**Kick-off: storage cart for HSK-A63 tool holders**

Setters at our machining customers carry preset tools to the machines in boxes, and chip them. They need a closed-top cart that holds the tools for two machines with 24-pocket magazines: 48 places, pushed by one person. We plan 1,000 carts a year.

**Must fit.** Holders to ISO 12164 HSK-A63: flange 63 mm, shank taper 1:9.98, 32 mm long. Tools are up to 63 mm across, 180 mm long from the flange face and 2.5 kg each. Some customers will later want 250 mm tools on one level, reset with hand tools. There must also be room for 40 kg of boxes up to 120 mm high.

**Use**
- Tools arrive wet with coolant. Their ground tapers must not touch steel.
- At least half the tools must come out without moving another. A sticky holder, pulled with 100 N, must not bring its seat along.
- Whatever covers the tools opens with one hand under 30 N and stays open by itself. Someone will lean on its edge with 100 N.
- No loaded surface may sag more than 4 mm.

**Moving**
- With the top shut, it passes a 650 mm gap, castors in any position. Length is at most 800 mm, and height at most 1,150 mm so that the pusher sees over it.
- Empty mass is at most 55 kg, for two people to lift.
- The full cart starts on a level floor with under 200 N.
- It must not tip on a 1 in 12 ramp, even with one side emptied.

**Cost.** Works cost is at most 450 euros, with at most 30,000 euros for tooling.

**Means.** We have a general metalworking shop: machining, welding, tube work, sheet cutting and forming, painting and assembly. Regular suppliers do castings, plastics, rubber, turned parts, springs and catalogue hardware.

The designer's answer:

## What the cart carries

48 tools of 2.5 kg make 120 kg, and the boxes add 40 kg. With about 54 kg of cart, that is 214 kg. On an uneven floor two diagonal wheels may carry nearly all of it, 107 kg each.

## Finding room for 48 tools

A gloved hand needs space between flanges. Seats at 101.6 by 100 mm leave 38.6 and 37 mm.

| Layout | Result |
|---|---|
| One level, 8 x 6 | about 909 mm long with the handle; the limit is 800 |
| Three levels of 16 | one more 305 mm storey, about 1,345 mm high; the limit is 1,150 |
| Two drawers of 24 | with the other drawer empty, a full one pulled out sideways, with its own 7 kg or so, puts 67 kg 202 mm beyond the tipping line, against 47 kg at 240 mm: it tips |
| **Two fixed shelves, 6 x 4** | fits |

A fifth row across would bring the width over swung castors to about 658 mm with the castors at the tray's edge, and 6 x 4 seats already take one machine's 24 tools, so four rows it is.

The shelves move in steps of 101.6 mm. Three steps between them leave 3 x 101.6 − 54 (rim) − 2.5 (seat collar) − 32 (lift to free the shank) = 216 mm for a tool. Raising the upper shelf one step gives 318 mm. The lower shelf sits two steps above the tray, which leaves 149 mm between the rims for boxes. One step would leave 48 mm.

## A frame that can be reset

A welded tube frame needs a jig, dressing and separate panels, and its shelves would still have to be bolted. I choose folded sheet for the whole body. Two end panels wrap the corners of the tray, shelves and top, and M6 bolts join them. This serves the 450 euros, and the frame is squared before its bolts are tightened. At 1,000 a year, press tools for pans this size would consume the tooling money, so turret punch, laser and brake do the work.

The gauges follow the load. Panels are 1.5 mm, the top 2 mm, tray and shelves 2.5 mm. Using 2.5 mm everywhere adds about 9 kg and takes the cart past 55 kg.

A solid 2.5 mm plate of the shelf's size, supported at its edges, sags 1.9 mm under 60 kg. The seat holes remove nearly a fifth of it, so I estimate 3 mm. Plate stiffness goes with the cube of thickness, so 2 mm sheet would sag nearly twice as much and fail.

Each shelf has 0.5 mm of play all round. Open slots in its ends drop onto four loose bolts, which carry it while the corners are bolted.

## Keeping tapers off steel

Each seat is a nylon insert with a 1:9.98 bore. The holder's flange lands on its collar, so the taper only centres and never wedges. The mouth is moulded at 48.75 mm for a 48.64 mm shank. Moisture opens the nylon by about 0.5%, which brings the play to some 0.18 mm a side. Two snap arms catch under the sheet. With a shank in the bore they cannot bend in far enough to let go.

At 48,000 a year a mould pays, and it is the one large tooling cost.

## Opening the top with one hand

| Cover | Result |
|---|---|
| One full lid | about 5.2 kg; 26 N at its edge from weight alone, and the friction that holds it takes it past 30 N |
| Lift-off cover | nowhere to put it down beside a machine |
| **Two doors, hinged at the long sides** | half the reach each; either opens alone |

Each door turns about a pin behind the lower edge of its skirt, so it swings away from the rail that carries the hinge. Between the ledges, rail and door stay 25 mm apart for fingers. The hinge's rivets take 5.5 mm of that and would leave 19.5 mm, so the skirts stand 5.5 mm further out. Ribs that ran on over the rail would pass it at 3 mm and crush a finger, so they end 32 mm short of it. As the door swings, 55.5 mm from the pin to the rib less 30.5 mm to the rail's edge still leaves 25 mm. Each rib is 96 mm long and has two stud holes, so that one part fits all four places. The 100 N door test must show that this length is enough. Weight and two 25 N friction stays need at most about 25 N at the lip, pushed square to the door, some 25 degrees open: (1,280 + 50 x 72) N mm / 196 mm. The doors open to 105 degrees, where the stays reach their stops.

With 100 N on the middle of the open lip, each stay pulls (100 x 196 + 33 x 61) / (2 x 41.5) ≈ 260 N. It is rated at 500 N. But a lean on the lip's end can put nearly all of it on one stay: (100 x 196 + 33 x 61 / 2) / 41.5 ≈ 497 N. That leaves no margin, so stays with a stronger end stop must be chosen. A rib under each door end spreads that pull.

Upper tools lift straight out. A 63 mm flange passes the rail by 2.5 mm.

## Standing on a ramp

Castors right under the tray, 366 mm between centres, would put the tipping line at 167 mm with a swivel castor turned inward. That is enough for the ramp, but an empty cart of 46 kg would hold only 451 N x 167 mm = 75,300 N mm, and 100 N on an open door makes 114,000.

So the castors hang from two cross bars of 8 mm plate that stand out past the sides. The swivels are 448 mm apart and the fixed pair 576 mm, which keeps the cart to 640 mm with a castor swung out. The tipping line moves to (192 + 288) / 2 = 240 mm. The bars' 7.6 kg is needed too. Without the liner the cart weighs 53 kg, and one open door takes off about 4,000 N mm: 520 N x 240 mm − 4,000 = 120,800 N mm, against 100 N x 1,148 mm = 114,800. At 46 kg it would be 104,200.

One wheel may carry 107 kg, 74 mm outside the tray's fold. That bends a bar with 1,050 N x 74 mm / 864 mm³ = 90 N/mm², and S235 yields at 235.

On the ramp, take the holders on one side only. The load lies 60 x 100 / 114 = 53 mm off centre. With the centre of mass estimated at 600 mm up, the cart tips at about 17 degrees. The ramp is 4.8.

Wheels of 127 mm roll over swarf and floor joints. The castors carry 125 kg each, and the two swivels at the handle end have brakes.

## How each piece is made

| Piece | Material | Process and what it asks |
|---|---|---|
| Side panel | S235, 1.5 | turret punch, two folds; one symmetric part for both ends |
| Tray, shelf | S235, 2.5 | turret punch, four folds; corner reliefs, one stroke per seat |
| Ledge, top rail | S235, 2 | laser, folds; flanges long enough for the die |
| Door, rib | S235, 2 | laser, folds, spot welds; flat laps for the electrodes |
| Handle | S235, 4 | laser, four folds, tumbled for the hand |
| Cross bar | S235, 8 | laser; one symmetric part for both ends |
| Tray liner | PP, 2.5 | vacuum forming; draft, round corners |
| Insert | PA6 | injection moulding; even wall, draft, two slides |

All the steel pieces in this table are powder coated. Rims, door outlines and the edges of panels and cross bars are brushed in the flat to break them 0.3 mm.

Bought parts are castors, piano hinges, friction stays, rubber bumpers, M6 screws and nuts, clinch nuts and 4 mm blind rivets. One bolt length and one rivet size serve the cost aim. Clinch nuts sit in the ledges, where a spanner cannot reach.

## Order of assembly

1. Bolt the cross bars and castors to the tray, then both panels, finger tight.
2. Snap 24 inserts into each shelf. Lower the shelves onto their end bolts, the lower one first, and bolt the corners.
3. Fit bumpers, hinges and stays after coating. Rivet the rails between the ledges and bolt the stays to the ribs.
4. Lower the top in, then bolt it and the handle.
5. Square the cart on a flat floor and tighten. Lay the liner in the tray.

## Check against the brief

| Target | Verdict |
|---|---|
| 48 places, tapers off steel | met |
| 180 mm tools; 250 after a reset | met: 216 and 318 mm |
| Boxes 120 mm high | met: 149 mm |
| Half the tools free to lift | met: 36 of 48 |
| Seat holds 100 N | to be tested |
| Cover under 30 N | met by calculation: 25 N, if the hand follows the door's swing |
| Cover stays open | met, except that it settles shut in the last few degrees |
| 100 N on an open door | the empty cart stands by calculation: 120,800 N mm against 114,800; a push must prove it. Stays hold a lean at mid-lip, 260 of 500 N, but at its end 497 N leaves no margin: they need a stronger end stop; door, ribs, hinges, rails and ledges to be tested |
| Sag 4 mm | about 3 mm estimated; to be tested |
| 650 mm gap | met: 640 mm with castors swung out |
| Length, height | met: 706 and 1,048 mm |
| 55 kg empty | met by calculation: about 54 kg with the tray liner; so close to the limit, it is to be weighed |
| Start under 200 N | about 105 N at 5% resistance; to be tested |
| 1 in 12 ramp | met: about 17 degrees, less with raised shelves |
| 450 euros, 30,000 tooling | not costed; folded sheet, shared fasteners and only two moulds, the liner's a small one, serve them, but both sums must be worked out before release |

**Weak spots**
- The cart is tall and light. Empty, it holds 100 N on an open door with only 5% to spare, so a 100 N push on the empty cart must prove it. Until then nobody may lean on an open door before half the tools are in, spread over both sides.
- The cross bars stand 92 mm out past the doors at ankle height, where a foot can catch. This isn't solved: the ends need a guard that still passes the 650 mm gap.
- At the doors' ends, ribs and stays close less than 13 mm from the ledges and can nip a finger. Hands belong on the lip, but that is no guard: a cover for these gaps has to be designed.
- Inner tools on the lower shelf come out only after the one in front.
- The tray's corners are open, so it catches drips but holds no pool. Coolant on the floor is slippery, so each cart comes with a loose liner, 580 x 380 mm with a closed rim 30 mm high. It lies flat between the tray's bolt heads and lifts out at the side to be emptied. The model shows the cart without it.
- Pushing a full cart up the ramp takes 174 N before rolling resistance, which is work for two. May a second person help there, though the brief names one?

**Open points**
- The ramp question holds up the release.
- So do the 100 N push on the empty cart and its weighing.
- The stays' end stops, the guards at the bars' and doors' ends and the costing must be settled first, too.

design.py (build123d, millimetres) builds the pieces and their assembly, and ends with product, the parts list, where each made piece names the folder of its shop programs. Its other words: bodies: what moves as one, the first standing still; joins: how the copies of a body hold; joints: a tree, each at 0 in the pose drawn; holds_by: the pair that keeps a setting, or hand, or load; stops: copies that meet at the end of a range; loops: pins that close a linkage; rolls: how it runs on the floor; order: each copy with the way it comes from, and how far; show: about six seconds of the product at work; along: threaded on before the wire is fixed; carries: the load of its use; yearly: how many are made in a year; spec: the ratings, loads, sizes and flows of such a product.

FILE: design.py
from math import copysign, cos, radians, sin, sqrt, tan

from build123d import *


# Body. Every bend has an inside radius of one thickness, so its middle line has one and a half.
LENGTH, DEPTH = 660, 442
SHEET, TOP_T, PAN_T = 1.5, 2, 2.5  # panels; all pieces of the top; tray and shelves
LEVELS, LEVEL_PITCH = 9, 101.6  # tray, seven shelf heights, top
SHELF_LEVELS = (2, 5)  # a shelf is unbolted to move it to another level
RIM = 54  # depth of the edges of tray, shelves and top
FLANGE = 28  # folded edge of a side panel
PLAY = 0.5  # all round what slides in between the panels; the coat and the bolts take it up
RELIEF = 0.5  # a corner notch runs this far past the bend
EDGE_BREAK = 0.3  # on both sides of the cut edges that hands meet, brushed on in the flat
BOLT_HOLE = 7.5
BOLT_PAIR = 25.4  # the two bolts at a corner
FACE_BOLTS = 271  # the two bolts through a panel's face
SPARE_HOLE = 70  # single flange hole, from each end of the panel
PANEL_H = (LEVELS - 1) * LEVEL_PITCH + RIM
PAN_L, PAN_W = LENGTH - 2 * SHEET, DEPTH - 2 * (SHEET + PLAY)
SHELF_L = PAN_L - 2 * PLAY
CORNER_BOLTS = LENGTH - FLANGE
NOTCH = 2 * PAN_T + RELIEF
END_X, EAR_H = PAN_L / 2 - SHEET - RELIEF, RIM - NOTCH - RELIEF  # bolting ears end just short of the panel's bend

# Insert: seat for an ISO 12164 HSK-A63 shank (taper 1:9.98, 48.64 at its face, 32 long), whose flange lands on the collar
BORE, TAPER = 48.75, 1 / 9.98  # as moulded; conditioning opens the nylon by 0.5% or more, so that no holder wedges
COLLAR_D, COLLAR_T, COLLAR_R, DRAFT = 73, 2.5, 1.5, 1
INSERT_WALL, INSERT_DROP, ROOT_R, SEAT_HOLE = 2.5, 40, 0.2, 54.5  # the hole has room for the coat and the nylon's swelling
ARM_W, ARM_L, ARM_GAP, WINDOW_W, WINDOW_FLARE = 12, 18, 1.5, 20.5, 20  # two snap arms
BARB, BARB_LAND, BARB_RAMP, BARB_PLAY = 0.8, 1, 7, 0.6  # the barbs catch under the thickest coated sheet
ARMS_TURNED = 45
VENT_D, VENT_R, VENT_ANGLE = 2.5, 30, -30  # small hole in the collar, under the holder's flange
SEATS = (101.6, 100, 6, 4)  # pitches and counts, along and across
DRAIN_D = 3  # one midway between each two seats
DRAINS = [(*SEATS[:2], SEATS[2] - 1, SEATS[3]), (*SEATS[:3], SEATS[3] - 1)]

# Doors
DOOR_L, DOOR_GAP, CORNER_R = 597, 1.5, 3
DOOR_OPEN = 105
LIP_H, FLARE, FLARE_ANGLE = 17.5, 10, 26
BUMPER_SPAN, BUMPER_Z, STEM_D, STEM_L = 582, 11, 6.2, 8
BUMPER_D, BUMPER_H, BUMPER_HOLE = 9.5, 2.5, 4.8  # those in the two lips meet head to head
RIB_L, RIB_W, RIB_SHIFT = 96, 22, 33  # angle under each end of a door, for the stay; a stud hole on each side of its middle suits both hands

# Ledges. They, the stays and the rails stand clear of a holder that is lifted straight out of any upper seat.
LEDGE_X = DOOR_L / 2 + DOOR_GAP
LEDGE_W = SHELF_L / 2 - LEDGE_X
LEDGE_BACK, LEDGE_H, LEDGE_EAR_H = 36, 50, 45  # depth of outer leg, inner leg and ears
TONGUE_W, TONGUE_IN, REST_IN, REST_SPAN = 44, 40.5, 34.5, 28  # the shut doors lie on two bumpers in this tongue
TOP_NOTCH = 2 * TOP_T + RELIEF

# Hinges and rails. The pin lies behind the skirt's lower edge, so the door opens away from the rail.
HINGE_L, LEAF_W, LEAF_T, PIN_D, KNUCKLE_L = 560, 20, 1.5, 3, 20
LEAF_HOLES, LEAF_HOLE_IN = (100, 0, 6, 1), 11.5  # row of rivets in a leaf, and its distance from the pin
SETBACK = 2  # door and rail end this far from the pin, clear of the knuckles and of each other
FINGER_GAP = 25  # between a rail, with its rivets, and the door's skirt, top and ribs
RAIL_FLANGE, RAIL_TAB, TAB_RIVETS = 12, 42, (14, 34)
KNUCKLE_D = PIN_D + 2 * LEAF_T
RAIL_Y = DEPTH / 2 - FINGER_GAP
HINGE_Y, HINGE_DROP = RAIL_Y + KNUCKLE_D / 2, RIM - TOP_T - KNUCKLE_D / 2
RAIL_TOP = HINGE_DROP + BUMPER_H - FINGER_GAP  # above the pin

# Friction stays: an arm from the door's rib to a braked slider, whose track on the ledge ends the door's swing
STAY_DROP, STAY_IN, STAY_ARM = 11, 62, 80  # track below the top; stud inward of the hinge pin; arm's centres
GUIDE_W, GUIDE_H, GUIDE_WALL, STAY_T, STAY_W = 14, 6, 1.5, 2, 12
SLIDER_L, OVERRUN, LUG_L, STAY_PIN, SHOULDER, STUD_L, STUD_HOLE = 20, 2, 12, 5, 2.5, 12, 6.4
STUD_SHUT = Vector(STAY_IN, HINGE_DROP - STAY_DROP)
STUD_SHIFT = STUD_SHUT.rotate(Axis.Z, DOOR_OPEN) - STUD_SHUT
STAY_TRAVEL = STAY_ARM - STUD_SHIFT.X - sqrt(STAY_ARM**2 - STUD_SHIFT.Y**2)
GUIDE_L = STAY_TRAVEL + SLIDER_L + OVERRUN
GUIDE_RIVETS = round(GUIDE_L) + 2 * LUG_L
SLIDER_Y = HINGE_Y - STAY_IN - STAY_ARM
GUIDE_Y = SLIDER_Y + (STAY_TRAVEL - OVERRUN) / 2
STAY_OUT = 8  # arm's back from the ledge
RIB_OUT = STAY_OUT + STAY_T + SHOULDER

# Rivet holes in a ledge's inner leg, from its middle and its top
GUIDE_HOLES = [(s * GUIDE_Y + u * GUIDE_RIVETS / 2, -STAY_DROP) for s in (-1, 1) for u in (-1, 1)]
TAB_HOLES = [(s * (RAIL_Y - y), LEAF_HOLE_IN - HINGE_DROP) for s in (-1, 1) for y in TAB_RIVETS]

# Handle
HANDLE_L, HANDLE_OUT, HANDLE_W, HANDLE_T = 236, 39, 25, 4

# Castors, 5 x 1 1/4 in
WHEEL_D, WHEEL_W, CASTOR_H = 127, 31.75, 150
WHEELBASE, SWIVEL_TRACK, RIGID_TRACK = 546, 448, 576  # 640 wide with a castor swung out; the tipping line is 240 from the middle
PLATE, PLATE_HOLES, CASTOR_T = (92, 60), (76.2, 44.5), 2.5  # 2 3/8 x 3 5/8 in top plate
BAR_L, BAR_W, BAR_T, BAR_R = 640, 96, 8, 10  # cross bar under each end of the tray, for two castors
BAR_ROWS = SWIVEL_TRACK - PLATE_HOLES[1]  # between the two rows of bolts in the tray, which leave its floor free for the liner
RACE_D, RACE_H, KINGPIN_D, TRAIL = 56, 12, 12, 32
HUB_D, HUB_L, AXLE_D, TREAD_T, WEB_T, LEG_R = 32, 38, 9.5, 11, 12, 19
PEDAL_L, PEDAL_R, PEDAL_PAD, PEDAL_OUT, PEDAL_RISE, PEDAL_TILT = 100, 15, 20, 26, 8, 28
SWIVELLED = -10
AXLE_Z = WHEEL_D / 2 - CASTOR_H

# ISO 7380-2 screws and DIN 6923 nuts
BOLT_FLANGE, HEAD_D, HEAD_H = 13.6, 10.5, 3.3
BOLT_D, BOLT_L, KEY = 6, 20, 4
NUT_AF, NUT_H, NUT_FLANGE, WASHER_T = 10, 6, 14.2, 1.2
SLOT_DEPTH, SLOT_MOUTH = (RIM + BOLT_D) / 2, 16  # flared slots by which a shelf drops onto its face bolts

# M6 clinch nuts and ISO 15979 blind rivets
CLINCH_D, CLINCH_H, CLINCH_HOLE, CLINCH_SHANK = 11, 4, 8.7, 0.9
RIVET_D, RIVET_HOLE, RIVET_HEAD, RIVET_CROWN, RIVET_BULB = 4, 4.3, 8, 1.4, 5.8

RUN = 0.1  # running play inside the bought units
TRAY_Z = CASTOR_H + BAR_T
TOP = TRAY_Z + PANEL_H
UP = (Align.CENTER, Align.CENTER, Align.MIN)
DOWN = (Align.CENTER, Align.CENTER, Align.MAX)


def channel(width, height, t):
    """Middle line of a channel that lies on its back."""
    side = (width - t) / 2
    return [(-side, height), (-side, t / 2), (side, t / 2), (side, height)]


def slant(point, length, angle):
    return point[0] + length * cos(radians(angle)), point[1] + length * sin(radians(angle))


# Middle lines of the folded sections. Ledge and door are measured from the top of the panels, the rail from the hinge pin.
PANEL_LINE = channel(DEPTH, FLANGE, SHEET)
LEDGE_LINE = [(TOP_T / 2, -LEDGE_BACK), *[(y + LEDGE_W / 2, -z) for y, z in channel(LEDGE_W, LEDGE_H, TOP_T)[1:]]]
LEDGE_PLAN = [(x, LEDGE_W - y) for x, y in channel(PAN_W, LEDGE_W - TOP_T - RELIEF, TOP_T)]
RAIL_LINE = [(TOP_T / 2, SETBACK), (TOP_T / 2, RAIL_TOP - TOP_T / 2), (RAIL_FLANGE, RAIL_TOP - TOP_T / 2)]
RAIL_PLAN = channel(2 * LEDGE_X, RAIL_TAB, TOP_T)
RIB_LINE = [(TOP_T / 2, -RIB_W), (TOP_T / 2, -TOP_T / 2), (RIB_W, -TOP_T / 2)]
SKIRT_Y, SKIRT_Z, LIP_Y, DOOR_Z = -(DEPTH + TOP_T) / 2 - LEAF_T - RIVET_D, TOP_T / 2 - RIM, -BUMPER_H - TOP_T / 2, BUMPER_H + TOP_T / 2
DOOR_LINE = [(-HINGE_Y - SETBACK, SKIRT_Z), (SKIRT_Y, SKIRT_Z), (SKIRT_Y, DOOR_Z), (LIP_Y, DOOR_Z), (LIP_Y, LIP_H),
             slant((LIP_Y, LIP_H), FLARE, 180 - FLARE_ANGLE)]
LEG_Y, FOOT_Y = (HANDLE_L - HANDLE_T) / 2, (FACE_BOLTS + HANDLE_W) / 2
HANDLE_HALF = [(LEG_Y, HANDLE_OUT - HANDLE_T / 2), (LEG_Y, HANDLE_T / 2), (FOOT_Y, HANDLE_T / 2)]
HANDLE_LINE = [(-y, z) for y, z in reversed(HANDLE_HALF)] + HANDLE_HALF


def folded(line, t, length, plane=Plane.YZ):
    """Sheet folded along a middle line, extruded to both sides of the plane."""
    with BuildPart() as section:
        with BuildSketch(plane):
            with BuildLine():
                FilletPolyline(line, radius=1.5 * t)
            trace(line_width=t)
        extrude(amount=length / 2, both=True)
    return section.part


def through_edges(shape, t):
    """Edges that run through the sheet."""
    return shape.edges().filter_by(lambda edge: abs(edge.length - t) < 0.01)


def sheet_corners(part, t):
    """Corners of the blank, in groups from the lowest up."""
    return through_edges(part, t).group_by(Axis.Z)


def cut_edges(part, t):
    """Edges along every cut, on both sides of the sheet."""
    return part.faces().filter_by(lambda face: through_edges(face, t)).edges() - through_edges(part, t)


def pan(length):
    """Four-sided pan, rim up, with the bolt holes that meet the side panels' flanges."""
    with BuildPart() as body:
        add(folded(channel(PAN_W, RIM, PAN_T), PAN_T, length - 2 * NOTCH))
        add(folded(channel(length, RIM, PAN_T), PAN_T, PAN_W - 2 * NOTCH, Plane.XZ))
        with Locations((0, 0, RIM)), GridLocations(0, PAN_W - PAN_T, 1, 2):  # the long sides run on into bolting ears
            Box(2 * END_X, PAN_T, EAR_H, align=DOWN)
        chamfer(cut_edges(body, PAN_T).group_by(Axis.Z)[-1], EDGE_BREAK)  # the rim; the panels cover the corners
        with BuildSketch(Plane.XZ), Locations((0, RIM / 2)), GridLocations(CORNER_BOLTS, BOLT_PAIR, 2, 2):
            Circle(BOLT_HOLE / 2)
        extrude(amount=DEPTH, both=True, mode=Mode.SUBTRACT)
    return body.part


def make_side_panel():
    """Lies on its outer face, its height along x. It fits either end, either way up."""
    with BuildPart() as panel:
        add(folded(PANEL_LINE, SHEET, PANEL_H))
        with GridLocations(LEVEL_PITCH, FACE_BOLTS, LEVELS, 2):
            Hole(BOLT_HOLE / 2)
        with BuildSketch(Plane.XZ), Locations((0, FLANGE / 2)):
            with GridLocations(LEVEL_PITCH, 0, LEVELS, 1), GridLocations(BOLT_PAIR, 0, 2, 1):
                Circle(BOLT_HOLE / 2)
            with GridLocations(PANEL_H - 2 * SPARE_HOLE, 0, 2, 1):
                Circle(BOLT_HOLE / 2)
        extrude(amount=DEPTH, both=True, mode=Mode.SUBTRACT)
        chamfer(cut_edges(panel, SHEET), EDGE_BREAK)  # the holes too: those of the spare levels lie open
    return panel.part


def make_tray():
    with BuildPart() as tray:
        add(pan(PAN_L))
        with GridLocations(WHEELBASE, BAR_ROWS, 2, 2), GridLocations(PLATE_HOLES[0], 0, 2, 1):
            Hole(BOLT_HOLE / 2)
        with Locations(Plane.YZ), Locations((0, RIM / 2)), GridLocations(FACE_BOLTS, 0, 2, 1):
            Hole(BOLT_HOLE / 2)
    return tray.part


def make_cross_bar():
    """Has the holes for both kinds of castor, so it fits either end."""
    with BuildPart() as bar:
        with BuildSketch():
            RectangleRounded(BAR_W, BAR_L, BAR_R)
        extrude(amount=BAR_T)
        chamfer(cut_edges(bar, BAR_T), EDGE_BREAK)
        for track in (SWIVEL_TRACK, RIGID_TRACK):
            with GridLocations(0, track, 1, 2), GridLocations(*PLATE_HOLES, 2, 2):
                Hole(BOLT_HOLE / 2)
    return bar.part


def make_shelf():
    """Lies on its top face. The open slots in its ends carry it on four loose bolts while the corners are bolted."""
    with BuildPart() as shelf:
        add(pan(SHELF_L))
        with GridLocations(*SEATS):
            Hole(SEAT_HOLE / 2)
        for drains in DRAINS:
            with GridLocations(*drains):
                Hole(DRAIN_D / 2)
        with BuildSketch(Plane.YZ), Locations((0, RIM)), GridLocations(FACE_BOLTS, 0, 2, 1):
            SlotOverall(2 * SLOT_DEPTH, BOLT_HOLE, rotation=90)
            RegularPolygon(SLOT_MOUTH / 2, 4)
        extrude(amount=LENGTH, both=True, mode=Mode.SUBTRACT)
    return shelf.part


def make_ledge():
    # A channel whose inner leg carries rails and stays, and is folded into a bolting ear at each end
    root, back = LEDGE_W - TOP_NOTCH, (Align.CENTER, Align.MIN)
    with BuildPart() as ledge:
        add(folded(LEDGE_LINE, TOP_T, PAN_W))
        with BuildSketch(), Locations((0, root)), GridLocations(PAN_W, 0, 2, 1):
            Rectangle(2 * TOP_NOTCH, LEDGE_W, align=back)
        extrude(amount=-LEDGE_H, mode=Mode.SUBTRACT)
        add(folded(LEDGE_PLAN, TOP_T, LEDGE_EAR_H, Plane.XY.offset(LEDGE_EAR_H / 2 - LEDGE_H)))
        with BuildSketch(), Locations((0, root)):
            Rectangle(TONGUE_W + 2 * TOP_T, LEDGE_W, align=back)
        extrude(amount=-LEDGE_H, mode=Mode.SUBTRACT)
        corners = sheet_corners(ledge, TOP_T)
        fillet(corners[0] + corners[1], CORNER_R)
        with BuildSketch() as tongue:
            with Locations((0, root)):
                Rectangle(TONGUE_W, TONGUE_IN - root, align=back)
            fillet(tongue.vertices().group_by(Axis.Y)[-1], CORNER_R)
        extrude(amount=-TOP_T)
        with Locations((0, REST_IN)), GridLocations(REST_SPAN, 0, 2, 1):
            Hole(BUMPER_HOLE / 2)
        with Locations(Plane.XZ), Locations((0, -RIM / 2)), GridLocations(FACE_BOLTS, 0, 2, 1):
            Hole(CLINCH_HOLE / 2, TOP_T)
        with Locations(Plane.YZ), Locations(((SHELF_L - CORNER_BOLTS) / 2, -RIM / 2)), GridLocations(0, BOLT_PAIR, 1, 2):
            Hole(CLINCH_HOLE / 2)
        with Locations(Plane.XZ.offset(-LEDGE_W)), Locations(*GUIDE_HOLES, *TAB_HOLES):
            Hole(RIVET_HOLE / 2, TOP_T)
    return ledge.part


def make_top_rail():
    # An angle behind the door's skirt: it carries the hinge, and its end tabs tie the two ledges
    tab_h = RAIL_TOP - TOP_NOTCH - SETBACK
    with BuildPart() as rail:
        add(folded(RAIL_LINE, TOP_T, 2 * (LEDGE_X - TOP_NOTCH)))
        add(folded(RAIL_PLAN, TOP_T, tab_h, Plane.XY.offset(SETBACK + tab_h / 2)))
        with Locations(Plane.XZ), Locations((0, LEAF_HOLE_IN)), GridLocations(*LEAF_HOLES):
            Hole(RIVET_HOLE / 2)
        with Locations(Plane.YZ), Locations(*[(y, LEAF_HOLE_IN) for y in TAB_RIVETS]):
            Hole(RIVET_HOLE / 2)
    return rail.part


def make_door():
    """A skirt that is turned under for the hinge, the top, and a flared lip to lift it by."""
    with BuildPart() as door:
        add(folded(DOOR_LINE, TOP_T, DOOR_L))
        corners = sheet_corners(door, TOP_T)
        fillet(corners[0].group_by(Axis.Y)[-1] + corners[-1], CORNER_R)
        chamfer(cut_edges(door, TOP_T), EDGE_BREAK)
        with Locations(Plane.XZ.offset(BUMPER_H)), Locations((0, BUMPER_Z)), GridLocations(BUMPER_SPAN, 0, 2, 1):
            Hole(BUMPER_HOLE / 2, TOP_T)
        with Locations((0, -HINGE_Y - LEAF_HOLE_IN, -RIM)), GridLocations(*LEAF_HOLES):
            Hole(RIVET_HOLE / 2, TOP_T)
    return door.part


def make_door_rib():
    with BuildPart() as rib:
        add(folded(RIB_LINE, TOP_T, RIB_L))
        fillet(sheet_corners(rib, TOP_T)[0], CORNER_R)
        with Locations(Plane.XZ), Locations((0, -BUMPER_H - STAY_DROP)), GridLocations(2 * RIB_SHIFT, 0, 2, 1):
            Hole(STUD_HOLE / 2)
    return rib.part


def make_handle():
    with BuildPart() as handle:
        add(folded(HANDLE_LINE, HANDLE_T, 2 * HANDLE_W))
        with BuildSketch():
            SlotCenterToCenter(FACE_BOLTS, HANDLE_W, rotation=90)
        extrude(amount=HANDLE_OUT, mode=Mode.INTERSECT)
        with GridLocations(0, FACE_BOLTS, 1, 2):
            Hole(BOLT_HOLE / 2)
    return handle.part


def bore_r(z):
    """Radius of the insert's bore at a height above the shelf."""
    return (BORE - (COLLAR_T - z) * TAPER) / 2


def sleeve_r(z):
    return bore_r(z) + INSERT_WALL


def make_insert():
    catch, tip = -PAN_T - BARB_PLAY, SEAT_HOLE / 2 + BARB
    root, ramp = catch - ARM_L, catch - BARB_RAMP
    sides = PolarLocations(BORE / 2, 2, start_angle=90).locations
    with BuildPart() as arms:
        with BuildSketch(Plane.XY.offset(root)), Locations(sides):
            Trapezoid(ARM_W, ARM_W, 90 - DRAFT, rotation=-90)
        extrude(amount=ARM_L)
    with BuildPart() as slots:  # they free each arm on three sides
        with BuildSketch(Plane.XY.offset(root)), Locations(sides):
            Trapezoid(WINDOW_W, ARM_W, 90 - WINDOW_FLARE, rotation=90)
        extrude(amount=ARM_L + ARM_GAP)
        add(arms.part, mode=Mode.SUBTRACT)
    with BuildPart() as barbs:
        with BuildSketch(Plane.XZ):
            Polygon((sleeve_r(ramp), catch), (sleeve_r(ramp), ramp), (tip, catch - BARB_LAND), (tip, catch), align=None)
        revolve()
        add(arms.part, mode=Mode.INTERSECT)
    with BuildPart() as insert:
        with BuildSketch(Plane.XZ) as half:
            Polygon((bore_r(COLLAR_T), COLLAR_T), (bore_r(-INSERT_DROP), -INSERT_DROP), (sleeve_r(-INSERT_DROP), -INSERT_DROP),
                    (sleeve_r(0), 0), (COLLAR_D / 2, 0), (COLLAR_D / 2 - COLLAR_T * tan(radians(DRAFT)), COLLAR_T), align=None)
            fillet(half.vertices().group_by(Axis.Y)[-1], COLLAR_R)
            fillet(half.vertices().sort_by_distance((sleeve_r(0), 0))[0], ROOT_R)  # rounds the corner under the collar
        revolve()
        add(barbs.part)
        add(slots.part, mode=Mode.SUBTRACT)
        with PolarLocations(VENT_R, 1, VENT_ANGLE - ARMS_TURNED):
            Hole(VENT_D / 2)
    return insert.part


def hinge_leaf(side):
    """A leaf that points up from the pin, which lies along x."""
    with BuildPart() as leaf:
        with BuildSketch(Plane.YZ):
            Circle(KNUCKLE_D / 2)
            with Locations((side * (KNUCKLE_D - LEAF_T) / 2, LEAF_W / 2)):
                Rectangle(LEAF_T, LEAF_W)
        extrude(amount=HINGE_L / 2, both=True)
        with Locations((side * KNUCKLE_L / 2, 0)), GridLocations(2 * KNUCKLE_L, 0, HINGE_L // (2 * KNUCKLE_L), 1):
            Box(KNUCKLE_L + 2 * RUN, 2 * KNUCKLE_D, KNUCKLE_D + 6 * RUN, mode=Mode.SUBTRACT)
        with Locations(Plane.XZ), Locations((0, LEAF_HOLE_IN)), GridLocations(*LEAF_HOLES):
            Hole(RIVET_HOLE / 2)
    return leaf.part


def make_hinge_rail_leaf():
    with BuildPart() as leaf:
        add(hinge_leaf(1))
        Cylinder(PIN_D / 2, HINGE_L, rotation=(0, 90, 0))
    return leaf.part


def make_hinge_door_leaf():
    with BuildPart() as leaf:
        add(hinge_leaf(-1))
        Cylinder((PIN_D + RUN) / 2, HINGE_L, rotation=(0, 90, 0), mode=Mode.SUBTRACT)
    return leaf.part


def make_stay_track():
    """A lipped channel, shut at both ends, on a foot with two rivet holes."""
    with BuildPart() as track:
        with BuildSketch():
            SlotCenterToCenter(GUIDE_RIVETS, GUIDE_W)
        extrude(amount=STAY_T)
        Box(GUIDE_L + 2 * STAY_T, GUIDE_W, GUIDE_H, align=UP)
        with Locations((0, 0, STAY_T)):
            Box(GUIDE_L, GUIDE_W - 2 * GUIDE_WALL, GUIDE_H - STAY_T - GUIDE_WALL, align=UP, mode=Mode.SUBTRACT)
            Box(GUIDE_L, GUIDE_W / 2, GUIDE_H, align=UP, mode=Mode.SUBTRACT)
        with GridLocations(GUIDE_RIVETS, 0, 2, 1):
            Hole(RIVET_HOLE / 2)
    return track.part


def stay_pin():
    """Through an eye of the arm, with its riveted head."""
    with BuildPart() as pin:
        Cylinder(STAY_PIN / 2, STAY_T + RUN, align=UP)
        with Locations((0, 0, STAY_T + RUN)):
            Cylinder(0.6 * STAY_PIN, STAY_T / 2, align=UP)
    return pin.part


def make_stay_slider():
    with BuildPart() as slider:
        with Locations((0, 0, STAY_T)):
            Box(SLIDER_L, GUIDE_W - 2 * (GUIDE_WALL + RUN), GUIDE_H - STAY_T - GUIDE_WALL, align=UP)
            Box(SLIDER_L, GUIDE_W / 2 - 2 * RUN, STAY_OUT - STAY_T, align=UP)
        with Locations((0, 0, STAY_OUT)):
            add(stay_pin())
    return slider.part


def make_stay_arm():
    with BuildPart() as arm:
        with BuildSketch():
            SlotCenterToCenter(STAY_ARM, STAY_W)
            with GridLocations(STAY_ARM, 0, 2, 1):
                Circle((STAY_PIN + RUN) / 2, mode=Mode.SUBTRACT)
        extrude(amount=STAY_T)
    return arm.part


def make_stay_stud():
    """Turns in the arm's free end. Its shoulder seats on the door's rib."""
    with BuildPart() as stud:
        Cylinder(BOLT_D / 2, STUD_L, align=UP)
        Cylinder(STAY_W / 2, SHOULDER, align=DOWN)
        with Locations(Location((0, 0, -SHOULDER), (180, 0, 0))):
            add(stay_pin())
    return stud.part


def make_bumper():
    """A flat head on a barbed stem. On the doors the stems show outside the lips."""
    with BuildPart() as bumper:
        Cylinder(BUMPER_D / 2, BUMPER_H, align=UP)
        fillet(bumper.edges().sort_by(Axis.Z)[-1], BUMPER_H / 2)
        Cylinder(BUMPER_HOLE / 2, TOP_T, align=DOWN)
        with Locations((0, 0, -TOP_T)):
            Cone(0.4 * BUMPER_HOLE, STEM_D / 2, STEM_L, align=DOWN)
    return bumper.part


def castor_plate():
    with BuildPart() as plate:
        with BuildSketch():
            RectangleRounded(*PLATE, 3 * CASTOR_T)
            with GridLocations(*PLATE_HOLES, 2, 2):
                Circle(BOLT_HOLE / 2, mode=Mode.SUBTRACT)
        extrude(amount=-CASTOR_T)
    return plate.part


def castor_fork(top, trail, pedal_t):
    """Pressed crown and legs, with the axle bolt and its nut."""
    width = HUB_L + 2 * CASTOR_T
    with BuildPart() as fork:
        add(folded([(y, top - z) for y, z in channel(width, WHEEL_D, CASTOR_T)], CASTOR_T, 2 * WHEEL_D))
        with BuildSketch(Plane.XZ) as leg:
            Polygon((-RACE_D / 2, top), (trail - LEG_R, AXLE_Z - LEG_R), (trail + LEG_R, AXLE_Z - LEG_R),
                    (RACE_D / 2 + trail / 2, top - 2 * RACE_H), (RACE_D / 2, top), align=None)
            fillet(leg.vertices().group_by(Axis.Y)[0], 0.9 * LEG_R)
        extrude(amount=width, both=True, mode=Mode.INTERSECT)
        with Locations(Location((trail, -pedal_t / 2, AXLE_Z), (90, 0, 0))):
            Cylinder(AXLE_D / 2, width + pedal_t)
        for side, y in ((1, width / 2), (-1, -width / 2 - pedal_t)):
            with BuildSketch(Plane((trail, y, AXLE_Z), (1, 0, 0), (0, side, 0))):
                RegularPolygon(0.75 * AXLE_D, 6, major_radius=False)
            extrude(amount=0.6 * AXLE_D)
    return fork.part


def make_rigid_fork():
    with BuildPart() as fork:
        add(castor_plate())
        add(castor_fork(-CASTOR_T, 0, 0))
    return fork.part


def make_swivel_plate():
    with BuildPart() as plate:
        add(castor_plate())
        with Locations((0, 0, -CASTOR_T)):
            Cylinder(RACE_D / 2, RACE_H / 2, align=DOWN)  # upper ball race
            Cylinder(KINGPIN_D / 2, RACE_H + 2 * CASTOR_T, align=DOWN)
        with Locations((0, 0, -RACE_H - 2 * CASTOR_T - RUN)):
            Cylinder(0.75 * KINGPIN_D, CASTOR_T, align=DOWN)  # the kingpin's riveted head
    return plate.part


def make_swivel_fork():
    with BuildPart() as fork:
        add(castor_fork(-CASTOR_T - RACE_H, TRAIL, CASTOR_T))
        with Locations((0, 0, -CASTOR_T - RACE_H)):
            Cylinder(RACE_D / 2, RACE_H / 2, align=UP)  # lower ball race
            Cylinder(KINGPIN_D / 2 + RUN, RACE_H, mode=Mode.SUBTRACT)
    return fork.part


def make_wheel():
    with BuildPart() as wheel:
        with Locations(Plane.XZ):
            Cylinder(WHEEL_D / 2, WHEEL_W)
            fillet(wheel.edges().filter_by(GeomType.CIRCLE), TREAD_T / 2)
            Hole(WHEEL_D / 2 - TREAD_T)
            Cylinder(WHEEL_D / 2 - TREAD_T, WEB_T)
            Cylinder(HUB_D / 2, HUB_L - 4 * RUN)
            Hole(AXLE_D / 2 + RUN)
    return wheel.part


def make_brake_pedal():
    """Rocks on the axle, with a tread pad at each end."""
    with BuildPart() as pedal:
        with BuildSketch(Plane.XZ):
            Circle(PEDAL_R)
            Polygon((-PEDAL_L / 2, PEDAL_RISE), (-PEDAL_L / 2, PEDAL_RISE / 2), (0, -PEDAL_RISE),
                    (PEDAL_L / 2, PEDAL_RISE / 2), (PEDAL_L / 2, PEDAL_RISE), align=None)
            Circle(AXLE_D / 2 + RUN, mode=Mode.SUBTRACT)
        extrude(amount=CASTOR_T)
        with BuildSketch(Plane.XY.offset(PEDAL_RISE)) as pads:
            with GridLocations(PEDAL_L - PEDAL_PAD, 0, 2, 1):
                Rectangle(PEDAL_PAD, PEDAL_OUT, align=(Align.CENTER, Align.MAX))
            fillet(pads.vertices().group_by(Axis.Y)[0], 2 * CASTOR_T)
        extrude(amount=-CASTOR_T)
    return pedal.part


def make_bolt():
    with BuildPart() as bolt:
        Cylinder(HEAD_D / 2, HEAD_H, align=UP)
        fillet(bolt.edges().sort_by(Axis.Z)[-1], KEY / 2)
        Cylinder(BOLT_FLANGE / 2, WASHER_T, align=UP)
        Cylinder(BOLT_D / 2, BOLT_L, align=DOWN)
        with BuildSketch(Plane.XY.offset(HEAD_H)):
            RegularPolygon(KEY / 2, 6, major_radius=False)
        extrude(amount=WASHER_T - HEAD_H, mode=Mode.SUBTRACT)
    return bolt.part


def make_nut():
    with BuildPart() as nut:
        with BuildSketch():
            RegularPolygon(NUT_AF / 2, 6, major_radius=False)
        extrude(amount=NUT_H)
        Cylinder(NUT_FLANGE / 2, WASHER_T, align=UP)
        Hole(BOLT_D / 2)
    return nut.part


def make_clinch_nut():
    with BuildPart() as nut:
        Cylinder(CLINCH_D / 2, CLINCH_H, align=UP)
        Cylinder(CLINCH_HOLE / 2, CLINCH_SHANK, align=DOWN)
        Hole(BOLT_D / 2)
    return nut.part


def blind_rivet(grip):
    """As set."""
    with BuildPart() as rivet:
        Cylinder(RIVET_HEAD / 2, RIVET_CROWN, align=UP)
        fillet(rivet.edges().sort_by(Axis.Z)[-1], RIVET_D / 4)
        Cylinder(RIVET_D / 2, grip, align=DOWN)
        with Locations((0, 0, -grip)):
            Cone(RIVET_D / 2, RIVET_BULB / 2, RIVET_D, align=DOWN)
    return rivet.part


def make_hinge_rivet():
    return blind_rivet(TOP_T + LEAF_T)


def make_ledge_rivet():
    return blind_rivet(2 * TOP_T)


def level_bolts(level, t=PAN_T, end_play=PLAY, handle_t=0):
    """The four face bolts and eight corner bolts of a level: seat of the head, way out, grip."""
    z = TRAY_Z + level * LEVEL_PITCH + RIM / 2
    faces = [((s * (LENGTH / 2 + extra), u * FACE_BOLTS / 2, z), (s, 0, 0), SHEET + end_play + t + extra)
             for s, extra in ((1, 0), (-1, handle_t)) for u in (-1, 1)]
    corners = [((u * CORNER_BOLTS / 2, s * DEPTH / 2, z + v * BOLT_PAIR / 2), (0, s, 0), SHEET + PLAY + t)
               for s in (-1, 1) for u in (-1, 1) for v in (-1, 1)]
    return faces + corners


def nut_places(bolts):
    return [Plane(seat, z_dir=way).location * Location((0, 0, -grip), (180, 0, 0)) for seat, way, grip in bolts]


HALVES = [Rot(0, 0, 0), Rot(0, 0, 180)]
HINGES = [half * Pos(0, -HINGE_Y, TOP - HINGE_DROP) for half in HALVES]
LEDGES = [half * Location((-SHELF_L / 2, 0, TOP), (0, 0, -90)) for half in HALVES]
DOOR_ENDS = [(u, s) for s in (-1, 1) for u in (-1, 1)]
RIBS = [Location((u * (LEDGE_X - RIB_OUT), s * (HINGE_Y - STAY_IN - RIB_SHIFT), TOP + BUMPER_H), (0, 0, 90 * u)) for u, s in DOOR_ENDS]
STAYS = [Plane((u * LEDGE_X, s * SLIDER_Y, TOP - STAY_DROP), (0, s, 0), (-u, 0, 0)).location for u, s in DOOR_ENDS]
STUDS = [stay * Pos(STAY_ARM, 0, RIB_OUT) for stay in STAYS]
LEAF_BACK = KNUCKLE_D / 2 + TOP_T
LEAF_ROWS = [Location((0, -LEAF_HOLE_IN, -LEAF_BACK), (180, 0, 0)), Location((0, LEAF_BACK, LEAF_HOLE_IN), (-90, 0, 0))]
SHELVES = [Pos(0, 0, TRAY_Z + level * LEVEL_PITCH + RIM) for level in SHELF_LEVELS]
SWIVELS = [Pos(-WHEELBASE / 2, s * SWIVEL_TRACK / 2, CASTOR_H) for s in (-1, 1)]
RIGIDS = [Pos(WHEELBASE / 2, s * RIGID_TRACK / 2, CASTOR_H) for s in (-1, 1)]
SWIVEL_AXLES = [place * Rot(0, 0, SWIVELLED) * Pos(TRAIL, 0, AXLE_Z) for place in SWIVELS]
RIGID_AXLES = [place * Pos(0, 0, AXLE_Z) for place in RIGIDS]
# Rows of bolts through the cross bars: end of the cart, distance between the rows, sheet over and under the bar
CASTOR_ROWS = [(-1, BAR_ROWS, PAN_T, CASTOR_T), (-1, SWIVEL_TRACK + PLATE_HOLES[1], 0, CASTOR_T), (1, BAR_ROWS, PAN_T, 0),
               (1, RIGID_TRACK - PLATE_HOLES[1], 0, CASTOR_T), (1, RIGID_TRACK + PLATE_HOLES[1], 0, CASTOR_T)]
CASTOR_BOLTS = [((end * WHEELBASE / 2 + u * PLATE_HOLES[0] / 2, s * row / 2, TRAY_Z + over), (0, 0, 1), over + BAR_T + under)
                for end, row, over, under in CASTOR_ROWS for s in (-1, 1) for u in (-1, 1)]
TRAY_BOLTS = level_bolts(0, end_play=0)
SHELF_BOLTS = [level_bolts(level) for level in SHELF_LEVELS]
TOP_BOLTS = level_bolts(LEVELS - 1, TOP_T, handle_t=HANDLE_T)
BODY_BOLTS = CASTOR_BOLTS + TRAY_BOLTS + SHELF_BOLTS[0] + SHELF_BOLTS[1]
BOLTS = BODY_BOLTS + TOP_BOLTS

if __name__ == "__main__":
    panel, shelf, insert, ledge, rail, door = make_side_panel(), make_shelf(), make_insert(), make_ledge(), make_top_rail(), make_door()
    rail_leaf, door_leaf, bumper, bolt, nut = make_hinge_rail_leaf(), make_hinge_door_leaf(), make_bumper(), make_bolt(), make_nut()
    rib, track, slider, arm, stud = make_door_rib(), make_stay_track(), make_stay_slider(), make_stay_arm(), make_stay_stud()
    bar, clinch_nut, hinge_rivet, ledge_rivet = make_cross_bar(), make_clinch_nut(), make_hinge_rivet(), make_ledge_rivet()
    plate, swivel, rigid, wheel, pedal = make_swivel_plate(), make_swivel_fork(), make_rigid_fork(), make_wheel(), make_brake_pedal()
    assembly = Compound(children=[
        Pos(0, 0, TRAY_Z) * make_tray(),  # Tray-1
        *[Pos(s * WHEELBASE / 2, 0, CASTOR_H) * bar for s in (-1, 1)],  # Cross bar
        *[half * Location((-LENGTH / 2, 0, TOP - PANEL_H / 2), (0, 90, 0)) * panel for half in HALVES],  # Side panel
        *[place * Rot(180, 0, 0) * shelf for place in SHELVES],  # Shelf
        *[place * seat * Rot(0, 0, ARMS_TURNED) * insert for place in SHELVES for seat in GridLocations(*SEATS)],  # Insert
        *[place * ledge for place in LEDGES],  # Ledge
        Location((-LENGTH / 2, 0, TOP - RIM / 2), (0, -90, 0)) * make_handle(),  # Handle-1
        *[place * Pos(0, KNUCKLE_D / 2) * rail for place in HINGES],  # Top rail
        *[place * rail_leaf for place in HINGES],  # Hinge rail leaf
        *[place * Rot(90, 0, 0) * door_leaf for place in HINGES],  # Hinge door leaf
        *[half * Pos(0, 0, TOP) * door for half in HALVES],  # Door
        *[place * rib for place in RIBS],  # Door rib
        *[place * Pos(GUIDE_Y - SLIDER_Y, 0) * track for place in STAYS],  # Stay track
        *[place * slider for place in STAYS],  # Stay slider
        *[place * Pos(STAY_ARM / 2, 0, STAY_OUT) * arm for place in STAYS],  # Stay arm
        *[place * stud for place in STUDS],  # Stay stud
        *[half * Location((s * BUMPER_SPAN / 2, -BUMPER_H, TOP + BUMPER_Z), (-90, 0, 0)) * bumper for half in HALVES for s in (-1, 1)],  # Bumper
        *[place * Pos(s * REST_SPAN / 2, REST_IN) * bumper for place in LEDGES for s in (1, -1)],  # Bumper
        *[place * plate for place in SWIVELS],  # Swivel plate
        *[place * Rot(0, 0, SWIVELLED) * swivel for place in SWIVELS],  # Swivel fork
        *[axle * wheel for axle in SWIVEL_AXLES],  # Swivel wheel
        *[axle * Location((0, -HUB_L / 2 - CASTOR_T, 0), (0, -PEDAL_TILT, 0)) * pedal for axle in SWIVEL_AXLES],  # Brake pedal
        *[place * rigid for place in RIGIDS],  # Rigid fork
        *[axle * wheel for axle in RIGID_AXLES],  # Rigid wheel
        *[Plane(seat, z_dir=way).location * bolt for seat, way, grip in BOLTS],  # Bolt
        *[place * nut for place in nut_places(BODY_BOLTS)],  # Nut
        *[place * Pos(0, 0, TOP_T) * nut for place in STUDS],  # Nut
        *[place * clinch_nut for place in nut_places(sorted(TOP_BOLTS))],  # Clinch nut
        *[place * hole * row * hinge_rivet for place in HINGES for row in LEAF_ROWS for hole in GridLocations(*LEAF_HOLES)],  # Hinge rivet
        *[place * Location((x, LEDGE_W + TOP_T, z), (-90, 0, 0)) * ledge_rivet for place in LEDGES for x, z in GUIDE_HOLES + TAB_HOLES],  # Ledge rivet
    ])


def put(copies, way, travel):
    return {"put": copies, "from": list(way), "travel": travel}


def nut_path(seat, way):
    """From the nut's place outward: off the bolt, clear of the rim or castor, and out of the cart."""
    x, _, z = seat
    if way[2]:
        return (0, 0, -2 * NUT_H), (copysign(WHEEL_D, x - copysign(WHEELBASE / 2, x)), 0, 0), (0, 0, -CASTOR_H)
    past_rim = 2 * RIM if z < TRAY_Z + RIM else -2 * RIM
    return tuple(Vector(way) * -BOLT_L), (0, 0, past_rim), (-copysign(RIM, x), 0, 0), (0, -DEPTH, 0)


def lot(piece, n, count):
    """Names of the nth lot of so many copies."""
    return [f"{piece}-{(n - 1) * count + k + 1}" for k in range(count)]


def bolts_in(bolts):
    ways = sorted({way for seat, way, grip in bolts})
    return [put([f"Bolt-{BOLTS.index(bolt) + 1}" for bolt in bolts if bolt[1] == way], way, 2 * BOLT_L) for way in ways]


def nuts_on(bolts):
    paths = sorted({nut_path(*bolt[:2]) for bolt in bolts})
    return [{"put": [f"Nut-{BOLTS.index(bolt) + 1}" for bolt in bolts if nut_path(*bolt[:2]) == path], "path": path} for path in paths]


def fit_ledge(n, inward):
    """A ledge gets its clinch nuts, its bumpers and its two stays."""
    nuts = list(zip(lot("Clinch nut", n, 6), sorted(TOP_BOLTS)[6 * n - 6:]))
    return {"group": f"fitted ledge {n}", "steps": [
        {"put": [f"Ledge-{n}"]},
        *[{"put": [name], "path": [Vector(way) * -CLINCH_H, (0, 0, -RIM)]} for name, (seat, way, grip) in reversed(nuts)],
        put(lot("Bumper", n + 2, 2), (0, 0, 1), 20),
        *[put([f"Stay {part}-{k}" for part in ("track", "slider", "arm", "stud")], inward, 20) for k in (n, n + 2)],
        put(lot("Ledge rivet", 2 * n - 1, 4), inward, 20)]}


def fit_door(n, inward):
    """A door is welded and coated, and then gets its bumpers, its hinge and its rail."""
    return {"group": f"fitted door {n}", "steps": [
        {"put": [f"Door-{n}"]},
        put(lot("Door rib", n, 2), inward, DEPTH / 2),
        put(lot("Bumper", n, 2), inward, 20),
        put([f"Hinge rail leaf-{n}", f"Hinge door leaf-{n}"], inward, DEPTH / 2),
        put(lot("Hinge rivet", 2 * n - 1, LEAF_HOLES[2]), (0, 0, -1), 20),
        put([f"Top rail-{n}"], inward, DEPTH / 2),
        put(lot("Hinge rivet", 2 * n, LEAF_HOLES[2]), inward, DEPTH / 2)]}


def inserts_of(n):
    return lot("Insert", n, SEATS[2] * SEATS[3])


BOTH = (1, 2)
STAY_DOORS = {1: 1, 2: 1, 3: 2, 4: 2}  # the door of each stay and rib
ON_LEDGES = ["Stay track-3", "Stay track-1", "Top rail-2", "Top rail-1", "Stay track-2", "Stay track-4", "Top rail-1", "Top rail-2"]  # two rivets each
RED, BLACK = "#e0181a paint", "#24262a paint"  # epoxy powder, the black one textured
HINGE = {"bought": "piano hinge 40 x 1.5, 560 long, zinc plated, holes every 100", "material": "zinc steel", "finish": "zinc steel"}
STAY = {"bought": "sliding friction lid stay, arm 80, M6 stud, brake set to 25 N, end stop 500 N, black zinc", "material": "zinc steel", "finish": "blackened steel"}
RIVET = {"bought": "steel blind rivet 4 x 8, dome, zinc steel, grip 2.5 to 4.5", "material": "mild steel", "finish": "zinc steel", "grams": 1.3, "set": True}
SWIVEL = {"bought": "swivel castor with side cam brake, 127 x 32, plate 92 x 60, 125 kg", "material": "zinc steel", "finish": "zinc steel"}
RIGID = {"bought": "fixed castor, 127 x 32, plate 92 x 60, 125 kg", "material": "zinc steel", "finish": "zinc steel"}
WHEEL = {"material": "PP", "finish": "black plastic", "grams": 250}

product = {
    "name": "HSK-A63 tool holder storage cart",
    "yearly": 1000,
    "pieces": {
        "Tray": {"folder": "tray", "material": "mild steel S235", "finish": BLACK},
        "Cross bar": {"folder": "cross_bar", "material": "mild steel S235", "finish": BLACK},
        "Side panel": {"folder": "side_panel", "material": "mild steel S235", "finish": BLACK},
        "Shelf": {"folder": "shelf", "material": "mild steel S235", "finish": RED},
        "Insert": {"folder": "insert", "material": "PA6", "finish": "black plastic"},
        "Ledge": {"folder": "ledge", "material": "mild steel S235", "finish": RED},
        "Handle": {"folder": "handle", "material": "mild steel S235", "finish": BLACK},
        "Top rail": {"folder": "top_rail", "material": "mild steel S235", "finish": RED},
        "Door": {"folder": "door", "material": "mild steel S235", "finish": RED},
        "Door rib": {"folder": "door_rib", "material": "mild steel S235", "finish": RED},
        "Hinge rail leaf": {**HINGE, "grams": 195},
        "Hinge door leaf": {**HINGE, "grams": 165},
        "Stay track": {**STAY, "grams": 60},
        "Stay slider": {**STAY, "material": "brass", "finish": "brass", "grams": 8},
        "Stay arm": {**STAY, "grams": 16},
        "Stay stud": {**STAY, "grams": 5, "threads": [{"male": True, "d": BOLT_D, "pitch": 1, "from": [0, 0, 0], "to": [0, 0, STUD_L]}]},
        "Bumper": {"bought": "push-in stem bumper 9.5 x 2.5, for a 4.8 hole in sheet of 2", "material": "rubber NBR", "finish": "black rubber", "grams": 0.5},
        "Swivel plate": {**SWIVEL, "grams": 200},
        "Swivel fork": {**SWIVEL, "grams": 380},
        "Swivel wheel": {**SWIVEL, **WHEEL},
        "Brake pedal": {**SWIVEL, "grams": 40},
        "Rigid fork": {**RIGID, "grams": 360},
        "Rigid wheel": {**RIGID, **WHEEL},
        "Bolt": {"bought": "flanged button head screw M6 x 20, black zinc", "material": "steel, class 8.8", "finish": "blackened steel", "grams": 5.7,
                 "threads": [{"male": True, "d": BOLT_D, "pitch": 1, "from": [0, 0, 0], "to": [0, 0, -BOLT_L]}]},
        "Nut": {"bought": "serrated flange nut M6, class 8, black zinc, DIN 6923", "material": "steel, class 8", "finish": "blackened steel", "grams": 3.8,
                "threads": [{"male": False, "d": BOLT_D, "pitch": 1, "from": [0, 0, 0], "to": [0, 0, NUT_H]}]},
        "Clinch nut": {"bought": "CLINCH M6"},
        "Hinge rivet": RIVET,
        "Ledge rivet": RIVET,
    },
    "bodies": {
        "frame": ["Tray-1"],
        **{f"door {n}": [f"Door-{n}", f"Hinge door leaf-{n}", *lot("Bumper", n, 2), *lot("Door rib", n, 2), *lot("Stay stud", n, 2),
                         *lot("Nut", len(BODY_BOLTS) // 2 + n, 2), *lot("Hinge rivet", 2 * n - 1, LEAF_HOLES[2])] for n in BOTH},
        **{f"stay {part} {k}": [f"Stay {part}-{k}"] for part in ("slider", "arm") for k in STAY_DOORS},
        **{f"{piece.lower()} {n}": [f"{piece}-{n}"] for piece in ("Swivel fork", "Swivel wheel", "Brake pedal", "Rigid wheel") for n in BOTH},
    },
    "joins": [
        *[[copy, f"Shelf-{n}", "snap"] for n in BOTH for copy in inserts_of(n)],
        *[[copy, f"Door-{n}", "weld"] for n in BOTH for copy in lot("Door rib", n, 2)],  # three spot welds, with a flat electrode on the face that shows
        *[[copy, f"Door-{n}", "snap"] for n in BOTH for copy in lot("Bumper", n, 2)],
        *[[copy, f"Ledge-{n}", "snap"] for n in BOTH for copy in lot("Bumper", n + 2, 2)],
        *[[copy, f"Ledge-{n}", "press"] for n in BOTH for copy in lot("Clinch nut", n, 6)],
        *[[copy, sheet, "stake"] for n in BOTH for copy in lot("Hinge rivet", 2 * n - 1, LEAF_HOLES[2]) for sheet in (f"Door-{n}", f"Hinge door leaf-{n}")],
        *[[copy, sheet, "stake"] for n in BOTH for copy in lot("Hinge rivet", 2 * n, LEAF_HOLES[2]) for sheet in (f"Top rail-{n}", f"Hinge rail leaf-{n}")],
        *[[copy, sheet, "stake"] for k, part in enumerate(ON_LEDGES) for copy in lot("Ledge rivet", k + 1, 2) for sheet in (part, f"Ledge-{k // 4 + 1}")],
    ],
    "joints": [
        *[{"name": f"door {n}", "type": "hinge", "on": "frame", "moves": f"door {n}", "at": [0, s * HINGE_Y, TOP - HINGE_DROP],
           "axis": [-s, 0, 0], "range": [0, DOOR_OPEN]} for n, s in zip(BOTH, (-1, 1))],
        *[{"name": f"stay {k}", "type": "slide", "on": "frame", "moves": f"stay slider {k}", "at": place.position, "axis": place.x_axis.direction,
           "range": [0, STAY_TRAVEL], "holds_by": [f"Stay slider-{k}", f"Stay track-{k}"]} for k, place in enumerate(STAYS, 1)],
        *[{"name": f"stay arm {k}", "type": "hinge", "on": f"stay slider {k}", "moves": f"stay arm {k}",
           "at": (place * Pos(0, 0, STAY_OUT)).position, "axis": [1, 0, 0]} for k, place in enumerate(STAYS, 1)],
        *[{"name": f"swivel {n}", "type": "hinge", "on": "frame", "moves": f"swivel fork {n}", "at": place.position,
           "axis": [0, 0, 1]} for n, place in zip(BOTH, SWIVELS)],
        *[{"name": f"swivel wheel {n}", "type": "hinge", "on": f"swivel fork {n}", "moves": f"swivel wheel {n}", "at": axle.position,
           "axis": axle.y_axis.direction} for n, axle in zip(BOTH, SWIVEL_AXLES)],
        *[{"name": f"brake {n}", "type": "hinge", "on": f"swivel fork {n}", "moves": f"brake pedal {n}", "at": axle.position,
           "axis": axle.y_axis.direction, "range": [0, 2 * PEDAL_TILT], "holds_by": [f"Brake pedal-{n}", f"Swivel fork-{n}"]}
          for n, axle in zip(BOTH, SWIVEL_AXLES)],
        *[{"name": f"rigid wheel {n}", "type": "hinge", "on": "frame", "moves": f"rigid wheel {n}", "at": axle.position,
           "axis": [0, 1, 0]} for n, axle in zip(BOTH, RIGID_AXLES)],
    ],
    "stops": [
        *[{"joint": f"door {n}", "at": 0, "between": [f"Door-{n}", f"Bumper-{n + 4}"]} for n in BOTH],
        *[{"joint": f"door {n}", "at": DOOR_OPEN, "between": [f"Stay slider-{k}", f"Stay track-{k}"]} for k, n in STAY_DOORS.items()],
    ],
    "loops": [{"between": [f"stay arm {k}", f"door {n}"], "at": (STUDS[k - 1] * Pos(0, 0, -SHOULDER)).position, "axis": [1, 0, 0]}
              for k, n in STAY_DOORS.items()],
    "rolls": {"along": [1, 0, 0], "wheels": [[f"{piece.lower()} {n}", f"{piece}-{n}"] for piece in ("Rigid wheel", "Swivel wheel") for n in BOTH]},
    # Frame bolts stay finger tight until the top is in and the body is squared; here each level is bolted up in turn
    "order": [
        {"put": ["Tray-1"]},
        put(lot("Cross bar", 1, 2), (0, 0, -1), 30),
        *[put([f"Swivel plate-{n}", f"Swivel fork-{n}", f"Swivel wheel-{n}", f"Brake pedal-{n}"], (0, 0, -1), 30) for n in BOTH],
        *[put([f"Rigid fork-{n}", f"Rigid wheel-{n}"], (0, 0, -1), 30) for n in BOTH],
        *bolts_in(CASTOR_BOLTS),
        *nuts_on(CASTOR_BOLTS),
        put(["Side panel-1"], (-1, 0, 0), 2 * FLANGE),
        put(["Side panel-2"], (1, 0, 0), 2 * FLANGE),
        *bolts_in(TRAY_BOLTS),
        *nuts_on(TRAY_BOLTS),
        *[step for n in BOTH for step in (
            {"group": f"shelf {n}", "steps": [{"put": [f"Shelf-{n}"]}, put(inserts_of(n), (0, 0, 1), RIM)]},
            *bolts_in(SHELF_BOLTS[n - 1][:4]),
            put([f"@shelf {n}"], (0, 0, 1), PANEL_H),
            *bolts_in(SHELF_BOLTS[n - 1][4:]),
            *nuts_on(SHELF_BOLTS[n - 1]))],
        {"group": "top", "steps": [
            fit_ledge(1, (1, 0, 0)),
            {"put": ["@fitted ledge 1"]},
            fit_door(1, (0, 1, 0)),
            put(["@fitted door 1"], (1, 0, 0), RIM),
            fit_door(2, (0, -1, 0)),
            put(["@fitted door 2"], (1, 0, 0), RIM),
            fit_ledge(2, (-1, 0, 0)),
            put(["@fitted ledge 2"], (1, 0, 0), RIM),
            *[{"put": [*lot("Ledge rivet", 2 * n, 4), *[f"Nut-{len(BODY_BOLTS) + k}" for k in (n, n + 2)]],
               "path": [(s * RIM, 0, 0), (0, 0, -RIM)]} for n, s in zip(BOTH, (1, -1))]]},
        put(["@top"], (0, 0, 1), 2 * RIM),
        put(["Handle-1"], (-1, 0, 0), 30),
        *bolts_in(TOP_BOLTS),
    ],
    "show": [
        {"move": {"swivel 1": -SWIVELLED, "swivel 2": -SWIVELLED}, "seconds": 0.4},
        {"move": {"roll": -300}, "seconds": 1.4},
        {"move": {"brake 1": 2 * PEDAL_TILT, "brake 2": 2 * PEDAL_TILT}, "seconds": 0.5},
        {"move": {"door 1": DOOR_OPEN}, "seconds": 1.3},
        {"move": {"door 2": DOOR_OPEN}, "seconds": 1.3},
        {"move": {"door 1": 0, "door 2": 0}, "seconds": 1.4},
    ],
    "carries": [*[{"on": inserts_of(n), "newtons": 600} for n in BOTH], {"on": ["Tray-1"], "newtons": 400}],  # 24 holders of 2.5 kg a shelf, 40 kg on the tray
    "spec": {
        "size": [HANDLE_OUT + (LENGTH + WHEELBASE + WHEEL_D) / 2, BAR_L, round(TOP + DOOR_LINE[-1][1])],
        "grams": 53500,
        "mates": [["Insert-25", "HSK-A63 spindle"]],
        "loads": [{"on": "Handle-1", "newtons": 200, "way": [-1, 0, 0]}, {"on": "Insert-25", "newtons": 100, "way": [0, 0, 1]},
                  {"joint": "door 1", "newtons": 100}],
    },
}
